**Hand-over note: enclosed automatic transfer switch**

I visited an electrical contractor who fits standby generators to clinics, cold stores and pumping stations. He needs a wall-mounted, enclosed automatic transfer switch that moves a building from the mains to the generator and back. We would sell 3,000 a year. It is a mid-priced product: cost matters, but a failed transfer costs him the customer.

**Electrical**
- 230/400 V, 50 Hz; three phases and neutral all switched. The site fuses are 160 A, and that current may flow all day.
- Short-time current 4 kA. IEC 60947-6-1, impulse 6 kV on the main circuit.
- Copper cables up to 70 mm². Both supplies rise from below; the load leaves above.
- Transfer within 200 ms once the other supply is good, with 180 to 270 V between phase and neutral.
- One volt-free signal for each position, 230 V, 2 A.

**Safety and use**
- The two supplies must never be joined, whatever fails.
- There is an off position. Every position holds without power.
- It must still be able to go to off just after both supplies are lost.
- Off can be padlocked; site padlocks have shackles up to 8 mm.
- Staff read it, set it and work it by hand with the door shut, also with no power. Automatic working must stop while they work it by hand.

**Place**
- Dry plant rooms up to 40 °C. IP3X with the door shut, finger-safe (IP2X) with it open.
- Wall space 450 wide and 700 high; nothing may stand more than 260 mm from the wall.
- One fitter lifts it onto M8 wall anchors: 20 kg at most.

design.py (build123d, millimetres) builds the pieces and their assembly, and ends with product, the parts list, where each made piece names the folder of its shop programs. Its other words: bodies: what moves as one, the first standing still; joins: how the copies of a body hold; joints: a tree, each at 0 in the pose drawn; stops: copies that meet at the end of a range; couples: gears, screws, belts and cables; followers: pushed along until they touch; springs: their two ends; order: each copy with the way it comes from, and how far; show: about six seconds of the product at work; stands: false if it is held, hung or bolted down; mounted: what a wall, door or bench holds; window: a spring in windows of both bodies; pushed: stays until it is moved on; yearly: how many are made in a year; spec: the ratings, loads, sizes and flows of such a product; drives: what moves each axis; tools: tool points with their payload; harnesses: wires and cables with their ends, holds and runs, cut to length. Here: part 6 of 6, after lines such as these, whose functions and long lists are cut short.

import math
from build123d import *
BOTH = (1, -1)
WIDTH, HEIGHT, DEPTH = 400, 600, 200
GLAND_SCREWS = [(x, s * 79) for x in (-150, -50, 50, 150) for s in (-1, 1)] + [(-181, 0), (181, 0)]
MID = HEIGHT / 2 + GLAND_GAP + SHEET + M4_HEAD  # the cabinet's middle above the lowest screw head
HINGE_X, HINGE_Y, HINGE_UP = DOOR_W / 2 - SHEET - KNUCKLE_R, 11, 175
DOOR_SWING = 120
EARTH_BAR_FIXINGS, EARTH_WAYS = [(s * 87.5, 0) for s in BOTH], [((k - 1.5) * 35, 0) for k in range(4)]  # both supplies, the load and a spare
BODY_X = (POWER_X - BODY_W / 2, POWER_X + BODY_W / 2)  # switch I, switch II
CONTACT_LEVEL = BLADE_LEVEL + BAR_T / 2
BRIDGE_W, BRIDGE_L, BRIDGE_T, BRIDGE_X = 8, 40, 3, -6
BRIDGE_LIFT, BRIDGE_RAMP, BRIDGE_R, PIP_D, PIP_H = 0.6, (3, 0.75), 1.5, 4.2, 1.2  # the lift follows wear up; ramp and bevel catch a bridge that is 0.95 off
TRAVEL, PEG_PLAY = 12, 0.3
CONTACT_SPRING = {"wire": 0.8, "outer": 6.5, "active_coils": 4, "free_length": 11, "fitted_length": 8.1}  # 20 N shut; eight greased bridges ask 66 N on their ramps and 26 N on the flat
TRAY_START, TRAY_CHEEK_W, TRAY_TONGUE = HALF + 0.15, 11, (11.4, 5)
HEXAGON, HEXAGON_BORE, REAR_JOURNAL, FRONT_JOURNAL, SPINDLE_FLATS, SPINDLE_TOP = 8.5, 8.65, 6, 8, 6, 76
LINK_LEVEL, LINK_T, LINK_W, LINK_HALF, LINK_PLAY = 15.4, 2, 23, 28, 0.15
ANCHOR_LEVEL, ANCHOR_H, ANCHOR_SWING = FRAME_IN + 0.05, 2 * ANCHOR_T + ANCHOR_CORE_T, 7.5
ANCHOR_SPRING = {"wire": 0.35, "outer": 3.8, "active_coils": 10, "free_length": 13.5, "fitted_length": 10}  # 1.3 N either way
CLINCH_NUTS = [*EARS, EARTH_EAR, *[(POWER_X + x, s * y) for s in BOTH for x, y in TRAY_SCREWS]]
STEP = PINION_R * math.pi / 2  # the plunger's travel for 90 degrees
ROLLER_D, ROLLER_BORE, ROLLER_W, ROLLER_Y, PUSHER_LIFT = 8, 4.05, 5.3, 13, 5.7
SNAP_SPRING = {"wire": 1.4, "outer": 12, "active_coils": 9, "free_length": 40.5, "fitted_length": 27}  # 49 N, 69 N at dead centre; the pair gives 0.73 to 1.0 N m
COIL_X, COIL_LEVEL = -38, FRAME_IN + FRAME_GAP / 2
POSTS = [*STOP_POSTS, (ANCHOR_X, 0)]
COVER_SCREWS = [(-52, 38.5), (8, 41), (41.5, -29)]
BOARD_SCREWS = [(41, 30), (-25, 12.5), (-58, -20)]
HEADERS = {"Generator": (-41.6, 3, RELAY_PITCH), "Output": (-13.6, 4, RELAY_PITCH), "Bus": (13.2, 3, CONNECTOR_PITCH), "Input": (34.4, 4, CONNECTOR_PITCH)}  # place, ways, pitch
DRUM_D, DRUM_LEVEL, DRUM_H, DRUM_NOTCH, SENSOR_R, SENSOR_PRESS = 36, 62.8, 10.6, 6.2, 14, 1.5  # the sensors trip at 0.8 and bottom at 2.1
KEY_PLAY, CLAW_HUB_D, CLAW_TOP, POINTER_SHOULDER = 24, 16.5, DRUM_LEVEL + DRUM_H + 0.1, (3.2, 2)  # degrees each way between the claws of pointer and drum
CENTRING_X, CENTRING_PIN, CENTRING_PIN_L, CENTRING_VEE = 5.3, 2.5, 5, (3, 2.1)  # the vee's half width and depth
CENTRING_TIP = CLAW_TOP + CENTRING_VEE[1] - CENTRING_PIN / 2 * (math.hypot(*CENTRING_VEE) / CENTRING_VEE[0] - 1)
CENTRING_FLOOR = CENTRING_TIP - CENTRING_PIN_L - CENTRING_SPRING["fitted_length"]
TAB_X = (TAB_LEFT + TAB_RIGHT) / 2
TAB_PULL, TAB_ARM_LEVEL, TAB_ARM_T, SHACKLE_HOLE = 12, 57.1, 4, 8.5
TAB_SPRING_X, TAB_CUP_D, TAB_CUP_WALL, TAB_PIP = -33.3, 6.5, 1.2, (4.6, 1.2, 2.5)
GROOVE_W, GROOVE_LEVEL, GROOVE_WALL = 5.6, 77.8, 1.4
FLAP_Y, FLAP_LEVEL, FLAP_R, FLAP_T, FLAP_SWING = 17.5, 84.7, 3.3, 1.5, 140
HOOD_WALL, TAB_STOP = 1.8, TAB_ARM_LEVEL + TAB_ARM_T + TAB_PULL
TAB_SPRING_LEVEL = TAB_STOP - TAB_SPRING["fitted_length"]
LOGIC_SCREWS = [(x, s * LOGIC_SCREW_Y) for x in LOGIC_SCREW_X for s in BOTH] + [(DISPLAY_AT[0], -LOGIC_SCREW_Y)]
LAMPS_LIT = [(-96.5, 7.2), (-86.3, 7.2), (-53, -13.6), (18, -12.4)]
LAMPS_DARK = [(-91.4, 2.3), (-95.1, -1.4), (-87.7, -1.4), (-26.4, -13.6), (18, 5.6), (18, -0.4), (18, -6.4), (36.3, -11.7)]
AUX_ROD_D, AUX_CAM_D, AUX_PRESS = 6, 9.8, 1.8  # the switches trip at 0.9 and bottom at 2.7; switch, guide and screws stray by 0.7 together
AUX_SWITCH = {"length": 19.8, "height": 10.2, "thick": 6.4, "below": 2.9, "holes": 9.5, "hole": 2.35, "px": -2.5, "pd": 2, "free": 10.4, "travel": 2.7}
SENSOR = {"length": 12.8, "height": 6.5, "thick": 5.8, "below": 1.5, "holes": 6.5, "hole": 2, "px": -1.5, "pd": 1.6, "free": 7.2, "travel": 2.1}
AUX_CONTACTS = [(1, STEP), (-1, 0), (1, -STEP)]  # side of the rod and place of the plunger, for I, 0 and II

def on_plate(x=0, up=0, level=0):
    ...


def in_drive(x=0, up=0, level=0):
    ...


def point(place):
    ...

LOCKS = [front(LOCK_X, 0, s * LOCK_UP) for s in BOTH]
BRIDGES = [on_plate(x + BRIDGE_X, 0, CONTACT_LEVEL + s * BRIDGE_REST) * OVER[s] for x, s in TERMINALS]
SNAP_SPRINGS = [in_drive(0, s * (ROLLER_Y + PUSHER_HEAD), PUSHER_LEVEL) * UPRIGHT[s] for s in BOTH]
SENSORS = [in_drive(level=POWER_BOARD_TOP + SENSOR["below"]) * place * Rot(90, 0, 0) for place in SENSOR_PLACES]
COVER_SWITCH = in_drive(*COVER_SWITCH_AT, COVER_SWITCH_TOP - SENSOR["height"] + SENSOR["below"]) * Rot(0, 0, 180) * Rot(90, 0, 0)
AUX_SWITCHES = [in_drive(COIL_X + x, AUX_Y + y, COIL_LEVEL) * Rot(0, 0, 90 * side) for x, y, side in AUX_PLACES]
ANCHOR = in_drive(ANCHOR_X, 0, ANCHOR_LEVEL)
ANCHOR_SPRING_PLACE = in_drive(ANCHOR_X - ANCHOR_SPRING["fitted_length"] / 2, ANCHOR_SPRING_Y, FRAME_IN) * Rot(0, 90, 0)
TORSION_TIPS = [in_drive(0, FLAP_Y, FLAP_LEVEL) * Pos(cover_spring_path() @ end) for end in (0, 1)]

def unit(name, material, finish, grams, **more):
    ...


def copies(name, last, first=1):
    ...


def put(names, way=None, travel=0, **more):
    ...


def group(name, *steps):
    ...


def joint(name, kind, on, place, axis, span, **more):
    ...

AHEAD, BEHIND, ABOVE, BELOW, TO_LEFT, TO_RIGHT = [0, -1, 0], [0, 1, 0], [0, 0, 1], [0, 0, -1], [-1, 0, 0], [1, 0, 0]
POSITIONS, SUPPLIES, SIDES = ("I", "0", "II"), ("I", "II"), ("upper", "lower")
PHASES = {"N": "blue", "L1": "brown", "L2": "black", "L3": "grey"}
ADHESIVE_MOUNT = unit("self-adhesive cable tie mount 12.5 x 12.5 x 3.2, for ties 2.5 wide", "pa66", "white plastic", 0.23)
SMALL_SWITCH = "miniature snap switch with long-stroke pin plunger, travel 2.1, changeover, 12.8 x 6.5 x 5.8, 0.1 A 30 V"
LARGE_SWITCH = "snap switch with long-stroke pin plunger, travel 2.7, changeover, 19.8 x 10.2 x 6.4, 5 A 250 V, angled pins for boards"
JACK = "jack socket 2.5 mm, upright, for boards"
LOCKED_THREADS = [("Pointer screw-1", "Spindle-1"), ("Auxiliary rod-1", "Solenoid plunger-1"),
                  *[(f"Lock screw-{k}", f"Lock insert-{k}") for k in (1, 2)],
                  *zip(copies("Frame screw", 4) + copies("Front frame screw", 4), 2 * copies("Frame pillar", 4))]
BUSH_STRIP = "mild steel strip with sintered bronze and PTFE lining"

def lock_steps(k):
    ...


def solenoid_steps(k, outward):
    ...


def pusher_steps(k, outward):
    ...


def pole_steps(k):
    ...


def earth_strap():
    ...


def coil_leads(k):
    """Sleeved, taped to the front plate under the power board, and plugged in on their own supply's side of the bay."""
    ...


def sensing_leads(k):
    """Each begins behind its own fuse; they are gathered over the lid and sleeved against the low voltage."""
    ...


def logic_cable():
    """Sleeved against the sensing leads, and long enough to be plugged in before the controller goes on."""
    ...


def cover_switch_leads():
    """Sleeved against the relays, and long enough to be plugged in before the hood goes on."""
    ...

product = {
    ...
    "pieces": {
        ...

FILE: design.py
        "Rear spindle bush": unit("flanged composite bush 6 x 8 x 4, flange 12", BUSH_STRIP, "tin-plated steel", 1.13),
        "Front spindle bush": unit("flanged composite bush 8 x 10 x 5.5, flange 15", BUSH_STRIP, "tin-plated steel", 1.9),
        "Roller pin": {"bought": "ISO2338 4x14"},
        "Stop pin": {"bought": "ISO2338 4x20"},
        "Cover pin": unit("coiled spring pin ISO 8751 2 x 10, light duty", "stainless spring steel 301", "steel", 0.11),
        "Long cover pin": unit("coiled spring pin ISO 8751 2 x 16, light duty", "stainless spring steel 301", "steel", 0.17),
        "Tie mount": ADHESIVE_MOUNT,
        "Earth strap mount": ADHESIVE_MOUNT,
        "Hex key": unit("hexagon key 5 mm, ISO 2936, short, nickel plated", "alloy steel 42CrMo4", "nickel", 17),
        "Storage capacitor": unit("snap-in electrolytic capacitor 820 uF 450 V, 35 x 45, pins 4 long", "aluminium", "black plastic", 61),
        "Position sensor": unit(SMALL_SWITCH + ", for boards", "pbt", "black plastic", 0.5),
        "Position sensor plunger": unit(SMALL_SWITCH + ", for boards", "pbt", "red plastic", 0.01),
        "Cover switch": unit(SMALL_SWITCH + ", solder lugs", "pbt", "black plastic", 0.5),
        "Cover switch plunger": unit(SMALL_SWITCH + ", solder lugs", "pbt", "red plastic", 0.01),
        "Auxiliary switch": unit(LARGE_SWITCH, "pbt", "black plastic", 1.6),
        "Auxiliary switch plunger": unit(LARGE_SWITCH, "pbt", "red plastic", 0.02),
        "Auxiliary terminal": unit("screw terminal for boards, 5.08, 3 ways, 2.5 mm2, 10 A 300 V", "pa66", "#3f9a58 plastic", 2.6),
        **{f"{name} header": unit(f"header for pluggable terminal {pitch}, {ways} ways, angled", "pa66", "#3f9a58 plastic", ways / 2) for name, (_, ways, pitch) in HEADERS.items()},
        **{f"{name} plug": unit(f"pluggable screw terminal {pitch}, {ways} ways, 2.5 mm2, 12 A 320 V", "pa66", "#3f9a58 plastic", 1.75 * ways) for name, (_, ways, pitch) in HEADERS.items()},
        "Service jack": unit(JACK, "pbt", "#8a5a34 plastic", 2.5),
        "Service jack bush": unit(JACK, "pbt", "black plastic", 0.03),
        "Display": unit("segment LCD with blue backlight, 90 x 20 x 5.5, 3.3 V 0.15 W", "glass", "#0aa0e0 plastic", 18),
        "Green light pipe": unit("press-in light pipe 2.8 x 6, green", "PC", "#8fbe2e plastic", 0.05),
        "Smoked light pipe": unit("press-in light pipe 2.8 x 6, smoked", "PC", "#15191a plastic", 0.05),
    },
    "bodies": {
        # Terminal screws and cages, the keypad's keys, the hand key and the control plugs also move, by hand
        "cabinet": ["Back panel-1"],
        "door": ["Door-1", "Door gasket-1", "Slot edging-1", "Earth strap stud-1", "Earth strap nut-1", "Earth strap mount-1",
                 *[c for name in ("Door plug", "Door leaf", "Hinge pin", "Lock housing", "Lock nut") for c in copies(name, 2)]],
        **{f"{side} lock": [f"Lock {part}-{k}" for part in ("insert", "O-ring", "tongue", "washer", "screw")] for k, side in enumerate(SIDES, 1)},
        "selector": ["Spindle-1", *copies("Interlock cam", 2), "Pinion-1", "Star wheel-1", "Position drum-1", "Pointer screw-1", "Centring spring-1"],
        "key hub": ["Pointer-1"],
        "centring pin": ["Centring pin-1"],
        "anchor": [*copies("Anchor plate", 2), "Anchor core-1", *copies("Anchor pin", 2), "Anchor cushion-1"],
        "plunger": ["Solenoid plunger-1", "Rack-1", "Stop pin-1", "Auxiliary rod-1"],
        # A link drives its carrier by the pegs, with 0.3 of play, and a roller turns on its pin
        "switch I": ["Contact carrier-1", "Long link-1", *copies("Contact spring", 8)],
        "switch II": ["Contact carrier-2", "Short link-1", *copies("Contact spring", 16, 9)],
        **{f"bridge {n}": [f"Contact bridge-{n}"] for n in range(1, 17)},
        **{f"{side} pusher": [f"Spring pusher-{k}", f"Roller-{k}", f"Roller pin-{k}", f"Pusher ring-{k}"] for k, side in enumerate(SIDES, 1)},
        "clear cover": ["Clear cover-1"],
        "padlock tab": ["Padlock tab-1"],
        "cover sensor": ["Cover switch plunger-1"],
        **{f"sensor {at}": [f"Position sensor plunger-{k}"] for k, at in enumerate(POSITIONS, 1)},
        **{f"auxiliary {at}": [f"Auxiliary switch plunger-{k}"] for k, at in enumerate(POSITIONS, 1)},
    },
    "joins": [
        ["Body half-1", "Body half-2", "weld"],  # butt seams and mitres, ground flush
        *[["Back panel-1", half, "weld"] for half in copies("Body half", 2)],  # spot welds, sealed
        *[[stud, "Back panel-1", "weld"] for stud in copies("Plate stud", 4) + copies("Earth stud", 2)],  # stud welds
        ["Earth strap stud-1", "Door-1", "weld"],
        ["Earth strap stud-2", "Body half-1", "weld"],
        *[[leaf, "Body half-1", "weld"] for leaf in copies("Body leaf", 2)],  # projection welds
        *[[leaf, "Door-1", "weld"] for leaf in copies("Door leaf", 2)],
        *[[f"Rivet nut-{k}", "Body half-1" if x > 0 else "Body half-2", "crimp"] for k, (x, _) in enumerate(GLAND_SCREWS * 2, 1)],
        *[[nut, "Mounting plate-1", "press"] for nut in copies("Clinch nut", len(CLINCH_NUTS))],
        *[[stud, "Earth bar-1", "press"] for stud in copies("Earth bar stud", len(EARTH_WAYS))],
        *[[f"Hinge pin-{k}", f"Door leaf-{k}", "press"] for k in (1, 2)],
        ["Door gasket-1", "Door-1", "glue"],
        ["Earth strap mount-1", "Door-1", "glue"],
        ["Earth strap mount-2", "Body half-1", "glue"],
        ["Slot edging-1", "Door-1", "snap"],
        ["Slot edging-1", "Door-1", "glue"],
        *[[plug, "Door-1", "snap"] for plug in copies("Door plug", 2)],
        *[[stud, "Rear frame plate-1", "stake"] for stud in copies("Link guide stud", 2)],
        *[[f"{side} spindle bush-1", f"{side} frame plate-1", "press"] for side in ("Rear", "Front")],
        *[[post, "Front frame plate-1", "press"] for post in copies("Board standoff", 6)],
        *[[part, layer, "press"] for part in [*copies("Anchor pin", 2), "Anchor cushion-1"] for layer in [*copies("Anchor plate", 2), "Anchor core-1"]],
        *[[f"Pusher ring-{k}", f"Spring pusher-{k}", "snap"] for k in (1, 2)],
        *[[f"Roller pin-{k}", f"Spring pusher-{k}", "press"] for k in (1, 2)],
        *[[f"Solenoid sleeve-{k}", f"Solenoid yoke-{k}", "press"] for k in (1, 2)],
        *[[f"Solenoid coil-{k}", f"Solenoid bobbin-{k}", "glue"] for k in (1, 2)],  # varnish
        *[[f"Coil jacket-{k}", f"Solenoid {part}-{k}", "overmould"] for k in (1, 2) for part in ("bobbin", "coil")],
        ["Rack-1", "Solenoid plunger-1", "press"],
        ["Stop pin-1", "Rack-1", "press"],
        *[[*pair, "glue"] for pair in LOCKED_THREADS],  # thread lock, medium strength
        *[[mount, "Pole lid-2", "glue"] for mount in copies("Tie mount", 2)],
        ["Tie mount-3", "Power board-1", "glue"],
        *[[sleeve, "Switch base-1", "glue"] for sleeve in copies("Capacitor sleeve", 2)],  # so that the can doesn't ruck it up
        *[[can, "Power board-1", "glue"] for can in copies("Storage capacitor", 2)],  # a bead round each seated can
        *[[part, "Power board-1", "solder"] for part in ["Service jack-1", *copies("Position sensor", 3), *copies("Storage capacitor", 2), *[f"{name} header-1" for name in HEADERS]]],
        *[[f"{name} plug-1", f"{name} header-1", "snap"] for name in HEADERS],
        *[[pin, "Drive cover-1", "press"] for pin in ("Cover pin-1", "Long cover pin-1")],
        ["Dial plate-1", "Drive cover-1", "glue"],
        ["Hex key-1", "Drive cover-1", "snap"],
        *[[bumper, "Auxiliary lid-1", "glue"] for bumper in copies("Lid bumper", 3)],
        *[[part, "Auxiliary board-1", "solder"] for part in copies("Auxiliary switch", 3) + copies("Auxiliary terminal", 3)],
        ["Fascia foil-1", "Controller housing-1", "glue"],
        ["Display-1", "Logic board-1", "solder"],
        *[[pipe, "Controller housing-1", "press"] for pipe in copies("Green light pipe", len(LAMPS_LIT)) + copies("Smoked light pipe", len(LAMPS_DARK))],  # by their barbed ribs
    ],

    "joints": [
        joint("selector", "hinge", "cabinet", in_drive(level=COIL_LEVEL), BEHIND, [-90, 90]),  # 90: supply I; -90: supply II
        joint("key hub", "hinge", "selector", in_drive(level=SPINDLE_TOP), BEHIND, [-KEY_PLAY, KEY_PLAY], holds_by=["Centring pin-1", "Pointer-1"]),
        joint("centring pin", "slide", "selector", in_drive(CENTRING_X, 0, CENTRING_TIP - CENTRING_PIN_L), BEHIND, [0, CENTRING_VEE[1]]),
        joint("anchor", "hinge", "cabinet", ANCHOR * Pos(0, 0, ANCHOR_H / 2), BEHIND, [-ANCHOR_SWING, ANCHOR_SWING]),
        joint("plunger", "slide", "cabinet", in_drive(COIL_X, 0, COIL_LEVEL), ABOVE, [-STEP, STEP]),
        *[joint(f"switch {at}", "slide", "cabinet", on_plate(x, 0, CONTACT_LEVEL), TO_RIGHT, [0, TRAVEL]) for at, x in zip(SUPPLIES, BODY_X)],
        *[joint(f"bridge {n}", "slide", "switch I" if n <= 8 else "switch II", place, AHEAD if n % 2 else BEHIND, [0, 2 * BRIDGE_LIFT]) for n, place in enumerate(BRIDGES, 1)],
        *[joint(f"{side} pusher", "slide", "cabinet", place, way, [0, PUSHER_LIFT]) for side, place, way in zip(SIDES, SNAP_SPRINGS, (ABOVE, BELOW))],
        joint("door", "hinge", "cabinet", Pos(HINGE_X, HINGE_Y, MID), ABOVE, [0, DOOR_SWING], after={"upper lock": 90, "lower lock": 90}, holds_by="hand"),  # its flange meets the body 3 degrees further on, where the leaves bear 35 N at the door's edge
        *[joint(f"{side} lock", "hinge", "door", lock, AHEAD, [0, 90], holds_by=[f"Lock O-ring-{k}", f"Lock housing-{k}"]) for k, (side, lock) in enumerate(zip(SIDES, LOCKS), 1)],
        joint("clear cover", "hinge", "cabinet", in_drive(0, FLAP_Y, FLAP_LEVEL), TO_LEFT, [0, FLAP_SWING], holds_by=["Clear cover-1", "Drive cover-1"]),  # its catch holds it shut, its spring open
        joint("padlock tab", "slide", "cabinet", in_drive(TAB_X, 0, GROOVE_LEVEL), AHEAD, [0, TAB_PULL], after={"clear cover": FLAP_SWING}),  # and only with the selector at 0
        joint("cover sensor", "slide", "cabinet", COVER_SWITCH * Pos(SENSOR["px"], 4), BEHIND, [-SENSOR_PRESS, SENSOR["travel"] - SENSOR_PRESS]),
        *[joint(f"sensor {at}", "slide", "cabinet", place * Pos(SENSOR["px"], 4), BEHIND, [v - SENSOR_PRESS * (at == "0") for v in (0, SENSOR["travel"])]) for at, place in zip(POSITIONS, SENSORS)],
        *[joint(f"auxiliary {at}", "slide", "cabinet", place * Pos(AUX_SWITCH["px"], 6), [side, 0, 0], [v - AUX_PRESS * (at == "0") for v in (0, AUX_SWITCH["travel"])])
          for at, place, (side, _) in zip(POSITIONS, AUX_SWITCHES, AUX_CONTACTS)],
    ],
    "stops": [
        *[{"joint": "selector", "at": at, "between": ["Rack-1", f"Stop buffer-{k}"]} for k, at in enumerate((90, -90), 1)],
        *[{"joint": f"switch {supply}", "at": at, "between": [f"Contact carrier-{k}", f"Carrier buffer-{k}"]} for k, supply in enumerate(SUPPLIES, 1) for at in (0, TRAVEL)],
        *[{"joint": "key hub", "at": s * KEY_PLAY, "between": ["Pointer-1", "Position drum-1"]} for s in BOTH],
        *[{"joint": f"{side} lock", "at": at, "between": [f"Lock tongue-{k}", f"Lock housing-{k}"]} for k, side in enumerate(SIDES, 1) for at in (0, 90)],
        *[{"joint": "clear cover", "at": at, "between": ["Clear cover-1", "Drive cover-1"]} for at in (0, FLAP_SWING)],
        {"joint": "padlock tab", "at": 0, "between": ["Padlock tab-1", "Front frame plate-1"]},
        {"joint": "padlock tab", "at": TAB_PULL, "between": ["Padlock tab-1", "Drive cover-1"]},
    ],
    "couples": [{"follows": "plunger", "drive": "selector", "ratio": STEP / 90, "between": ["Rack-1", "Pinion-1"]}],
    "followers": [
        {"joint": "switch I", "between": ["Long link-1", "Interlock cam-1"], "pushed": True},
        {"joint": "switch II", "between": ["Short link-1", "Interlock cam-2"], "pushed": True},
        {"joint": "anchor", "between": ["Anchor plate-1", "Interlock cam-1"], "pushed": True},
        {"joint": "centring pin", "between": ["Centring pin-1", "Pointer-1"], "toward": -1},
        *[{"joint": f"bridge {n}", "between": [f"Contact bridge-{n}", f"Fixed contact-{n}"], "toward": -1} for n in range(1, 17)],
        *[{"joint": f"{side} pusher", "between": [f"Roller-{k}", "Star wheel-1"], "toward": -1} for k, side in enumerate(SIDES, 1)],
        {"joint": "cover sensor", "between": ["Cover switch plunger-1", "Clear cover-1"], "toward": -1},
        *[{"joint": f"sensor {at}", "between": [f"Position sensor plunger-{k}", "Position drum-1"], "toward": -1} for k, at in enumerate(POSITIONS, 1)],
        *[{"joint": f"auxiliary {at}", "between": [f"Auxiliary switch plunger-{k}", "Auxiliary rod-1"], "toward": -1} for k, at in enumerate(POSITIONS, 1)],
    ],
    "springs": [
        *[{"copy": f"Snap spring-{k}", "from": [f"{side} pusher", point(place)], "to": ["cabinet", point(place * Pos(0, 0, SNAP_SPRING["fitted_length"]))]}
          for k, (side, place) in enumerate(zip(SIDES, SNAP_SPRINGS), 1)],
        *[{"copy": f"Contact spring-{n}", "from": [f"bridge {n}", point(place * Pos(0, 0, BRIDGE_T))],
           "to": ["switch I" if n <= 8 else "switch II", point(place * Pos(0, 0, BRIDGE_T + CONTACT_SPRING["fitted_length"]))]} for n, place in enumerate(BRIDGES, 1)],
        {"copy": "Tab spring-1", "from": ["padlock tab", point(in_drive(TAB_SPRING_X, 0, TAB_SPRING_LEVEL))], "to": ["cabinet", point(in_drive(TAB_SPRING_X, 0, TAB_STOP))]},
        {"copy": "Centring spring-1", "from": ["selector", point(in_drive(CENTRING_X, 0, CENTRING_FLOOR))], "to": ["centring pin", point(in_drive(CENTRING_X, 0, CENTRING_TIP - CENTRING_PIN_L))]},
        {"copy": "Anchor spring-1", "from": ["cabinet", point(ANCHOR_SPRING_PLACE)], "to": ["anchor", point(ANCHOR_SPRING_PLACE * Pos(0, 0, ANCHOR_SPRING["fitted_length"]))], "window": True},
        {"copy": "Cover spring-1", "from": ["cabinet", point(TORSION_TIPS[0])], "to": ["clear cover", point(TORSION_TIPS[1])]},
    ],
    # Springs and friction ask 1.2 N m. On a pitch radius of 8 a coil gives 2.0 N m at 45 A, the mean of its pulse, and 3.4 at the peak of 75 A.
    # The firing angle follows the voltage, so that a step takes 8 to 14 ms from 160 to 305 V. Buffers end the steps to I and II, and the anchor the step to 0;
    # with 100 ms of rest there, a transfer takes about 140 ms.
    # Two coils pull the plunger, one each way, and its rack turns the selector
    "drives": [{"joint": "selector", "by": ["Solenoid coil-1", "Solenoid plunger-1"], "rated": 2.0, "peak": 3.4, "speed": 6000, "brake": False}],
    "tools": [],
    # Supplies I and II: 3 x 230/400 V, 160 A, on the lower terminals; the load on the upper ones. The installer lays these cables.
    # Control: each supply's four poles feed their own side of the power board (230 V, 15 mA; 90 A at most for part of a half-wave) through four fuses and four sensing leads.
    # Each side fires its coil over a pair, from the supply or from its store (410 V). The board carries the three position sensors, reads the cover switch over a pair,
    # and feeds the logic board (3.3 V, 80 mA) over six wires. Generator start, inputs and bus leave by the control plugs;
    # the three auxiliary contacts (250 V, 5 A) are free of potential and have terminals of their own.
    "harnesses": [earth_strap(), *[leads(k) for leads in (coil_leads, sensing_leads) for k in (0, 1)], logic_cable(), cover_switch_leads()],
    "order": [
        put("Body half-1"), put("Back panel-1", TO_LEFT, 210), put("Body half-2", TO_LEFT, 210),
        put(copies("Plate stud", 4) + copies("Earth stud", 2), AHEAD, 200),
        put("Earth strap stud-2", path=[[-40, 0, 0], [0, -70, 0]]),
        put(copies("Body leaf", 2), TO_RIGHT, 25),
        put(copies("Rivet nut", 10), ABOVE, 15), put(copies("Rivet nut", 20, 11), BELOW, 15),
        put(copies("Wall lug", 4), BEHIND, 15), put(copies("Lug bolt", 4), BEHIND, 30), put(copies("Lug nut", 4), AHEAD, 200),
        group("earth bar", put("Earth bar-1"), put(copies("Earth bar stud", len(EARTH_WAYS)), BEHIND, 30)),
        put(copies("Earth bar spacer", 2), AHEAD, 200), put("@earth bar", AHEAD, 200), put(copies("Earth nut", 2 + len(EARTH_WAYS)), AHEAD, 200),
        group("plate", put("Mounting plate-1"), put(copies("Clinch nut", len(CLINCH_NUTS)), BEHIND, 125)),
        put("@plate", AHEAD, 200), put(copies("Plate nut", 4), AHEAD, 200),

        solenoid_steps(1, ABOVE), solenoid_steps(2, BELOW), pusher_steps(1, ABOVE), pusher_steps(2, BELOW),
        group("actuator", put("Rack-1"), put("Stop pin-1", AHEAD, 10), put("Solenoid plunger-1", TO_LEFT, 20),
              put("@solenoid 1", ABOVE, 35), put("@solenoid 2", BELOW, 35)),
        group("rear plate", put("Rear frame plate-1"), put(copies("Link guide stud", 2) + ["Rear spindle bush-1"], AHEAD, 10)),
        group("front plate", put("Front frame plate-1"), put(copies("Board standoff", 6) + ["Front spindle bush-1"], BEHIND, 10)),
        group("anchor", put("Anchor plate-1"), *[put(part, AHEAD, 15) for part in ("Anchor core-1", "Anchor plate-2", copies("Anchor pin", 2), "Anchor cushion-1")]),
        group("interlock", put("Spindle-1"), *[put(part, AHEAD, 70) for part in ("Interlock cam-1", "Long link-1", "Short link-1", "Interlock cam-2")], put("@anchor", TO_RIGHT, 25)),
        group("drive", put("Switch base-1"), put("@rear plate", AHEAD, 20), put(copies("Frame pillar", 4), AHEAD, 20),
              put(copies("Stop post", len(POSTS)), AHEAD, 40), put(copies("Stop buffer", 2), AHEAD, 40), put("Anchor spring-1", AHEAD, 40),
              put("Frame earth spacer-1", BEHIND, 10), put("Frame earth strip-1", BEHIND, 10), put(copies("Frame screw", 4), BEHIND, 20),
              *[put(part, AHEAD, 70) for part in ("@interlock", "Anchor spacer-1", "Pinion-1", "@actuator")],
              group("star", put("Star wheel-1"), put("@pusher 1", ABOVE, 10), put("@pusher 2", BELOW, 10)),
              put("@star", AHEAD, 70), put("@front plate", AHEAD, 40), put(copies("Front frame screw", 4), AHEAD, 40)),
        *pole_steps(1), *pole_steps(2),
        group("power board", put("Power board-1"), *[put([f"Position sensor-{k}", f"Position sensor plunger-{k}"], AHEAD, 10) for k in (1, 2, 3)],
              put([f"{name} header-1" for name in HEADERS], AHEAD, 10),
              put(["Service jack-1", "Service jack bush-1"], AHEAD, 10), put(copies("Storage capacitor", 2), BEHIND, 10)),
        group("auxiliary board", put("Auxiliary board-1"), put(copies("Auxiliary terminal", 3), AHEAD, 10),
              *[put([f"Auxiliary switch-{k}", f"Auxiliary switch plunger-{k}"], AHEAD, 15) for k in (1, 2, 3)]),
        group("auxiliary lid", put("Auxiliary lid-1"), put(copies("Lid bumper", 3), BEHIND, 5)),
        group("hood", put("Drive cover-1"), put(["Cover switch-1", "Cover switch plunger-1"], BEHIND, 65),
              put("Cover switch washer-1", BEHIND, 65), put("Cover switch screw-1", BEHIND, 70), put("Dial plate-1", AHEAD, 10)),
        group("logic board", put("Logic board-1"), put("Display-1", AHEAD, 10)),
        group("controller", put("Controller housing-1"), put("Fascia foil-1", AHEAD, 5),
              put(copies("Green light pipe", len(LAMPS_LIT)) + copies("Smoked light pipe", len(LAMPS_DARK)), AHEAD, 10),
              put("Keypad-1", BEHIND, 30), put("@logic board", BEHIND, 30), put(copies("Logic board screw", len(LOGIC_SCREWS)), BEHIND, 30)),
        group("switch", put("@drive"), put(copies("Carrier buffer", 2), AHEAD, 20), put("@poles 1", AHEAD, 70), put("@poles 2", AHEAD, 70), put(copies("Pole body screw", 8), BEHIND, 35),
              put(copies("Tie mount", 2), AHEAD, 10), put(copies("Capacitor sleeve", 2), AHEAD, 55), put("@power board", AHEAD, 70),
              put(copies("Power board screw", len(BOARD_SCREWS)) + copies("Bay board screw", 2), AHEAD, 35), put("Tie mount-3", AHEAD, 20),
              put("Padlock tab-1", AHEAD, 45), put("Tab spring-1", AHEAD, 30), put("Position drum-1", AHEAD, 30), put("Centring spring-1", AHEAD, 20), put("Centring pin-1", AHEAD, 20),
              put("@hood", AHEAD, 70), put(copies("Drive cover screw", len(COVER_SCREWS)) + ["Bay screw-1"], AHEAD, 45),
              put("Pointer-1", AHEAD, 20), put("Pointer screw-1", AHEAD, 20), put("Hex key-1", AHEAD, 15),
              put("Cover spring-1", AHEAD, 15), put("Clear cover-1", path=[[0, 0, 0.2], [0, -15, 0]]), put("Cover pin-1", TO_LEFT, 15), put("Long cover pin-1", TO_RIGHT, 25),
              put("@controller", AHEAD, 35), put(copies("Controller screw", 4), AHEAD, 45),
              put("Auxiliary housing-1", AHEAD, 75), put("Auxiliary rod-1", ABOVE, 85),
              put("@auxiliary board", AHEAD, 70), put("@auxiliary lid", AHEAD, 65), put(copies("Auxiliary screw", 2), AHEAD, 80)),
        put("@switch", AHEAD, 80), put(copies("Base washer", 6) + ["Frame earth washer-1"], AHEAD, 90), put(copies("Base screw", 6) + ["Frame earth screw-1"], AHEAD, 100),
        *[put(f"Terminal tray-{k}", path=[[0, 0, s * (TRAY_TONGUE[1] + 1)], [0, -100, 0]]) for k, s in enumerate(BOTH, 1)], put(copies("Tray screw", 4), AHEAD, 100),
        *[put(f"Bridging link {pole}-1", ABOVE, 80) for pole in PHASES],  # the load terminals' screws are backed off for these
        put(copies("Terminal shroud", 2), AHEAD, 75), put(copies("Shroud screw", 4), AHEAD, 45),
        put([f"{name} plug-1" for name in HEADERS], path=[[0, 0, 15], [0, -40, 0]]),

        lock_steps(1), lock_steps(2),
        put(["Earth strap nut-2", "Earth strap mount-2"], path=[[-19, 0, 0], [0, -90, 0]]),
        group("door", put("Door-1"), put(copies("Door leaf", 2) + ["Earth strap stud-1"], BEHIND, 20), put("Door gasket-1", BEHIND, 20),
              put("Slot edging-1", BEHIND, 20), put(copies("Door plug", 2), ABOVE, 10), put("@lock 1", AHEAD, 30), put("@lock 2", AHEAD, 35),
              put(copies("Lock nut", 2) + ["Earth strap nut-1", "Earth strap mount-1"], BEHIND, 30)),
        put("@door", AHEAD, 50), put(copies("Hinge pin", 2), ABOVE, 79),  # the door is hung open; pins, earth strap and tongues go in from the front
        *[put(f"Lock {part}-{k}", path=[[0, 60, 0], [40, 0, 0], [0, 0, s * 130]]) for k, s in enumerate(BOTH, 1) for part in ("tongue", "washer", "screw")],
        *[put(part, way, 15) for k, way in ((1, ABOVE), (2, BELOW)) for part in (f"Gland gasket-{k}", f"Gland plate-{k}", copies("Gland screw", 10 * k, 10 * k - 9))],
    ],
    "show": [
        {"move": {"selector": 90}, "seconds": 0.7},
        {"move": {"selector": -90}, "seconds": 1.2},
        {"move": {"selector": 0}, "seconds": 0.6},
        {"move": {"clear cover": FLAP_SWING}, "seconds": 0.6},
        {"move": {"key hub": KEY_PLAY}, "seconds": 0.2},
        {"move": {"key hub": 0}, "seconds": 0.2},
        {"move": {"padlock tab": TAB_PULL}, "seconds": 0.3},
        {"move": {"padlock tab": 0}, "seconds": 0.3},
        {"move": {"clear cover": 0}, "seconds": 0.5},
        {"move": {"upper lock": 90, "lower lock": 90}, "seconds": 0.5},
        {"move": {"door": DOOR_SWING}, "seconds": 1.4},
        {"move": {"selector": 90}, "seconds": 0.7},
    ],
    "stands": False,
    "mounted": copies("Wall lug", 4),
    "spec": {
        "size": [WIDTH, None, 2 * MID],
        "grams": 15700,
        "volts": 400, "amps": 160, "hz": 50, "ka": 4, "bil_kv": 6, "watts_lost": 40, "cooling": "AN",
        "ip": 30,  # the nose stands through the door without a window
        "work": [{"drive": "selector", "by": "motor", "out": f"switch {at}", "travel": TRAVEL - 2 * LINK_PLAY, "newtons": 66, "rated": 2000} for at in SUPPLIES],
        "loads": [{"joint": "selector", "newton_metres": 4.2}],  # the hand key against a stop
        "swap": {"pull": AHEAD, "grip": "Switch base-1", "release": "shrouds, bridging links and trays, then six M6 screws and the earth strip's", "live": False, "tools": True},
        "mates": [["Switch base-1", "DIN foot"], *[[stud, "stud M8"] for stud in copies("Earth bar stud", len(EARTH_WAYS))]],
    },
}
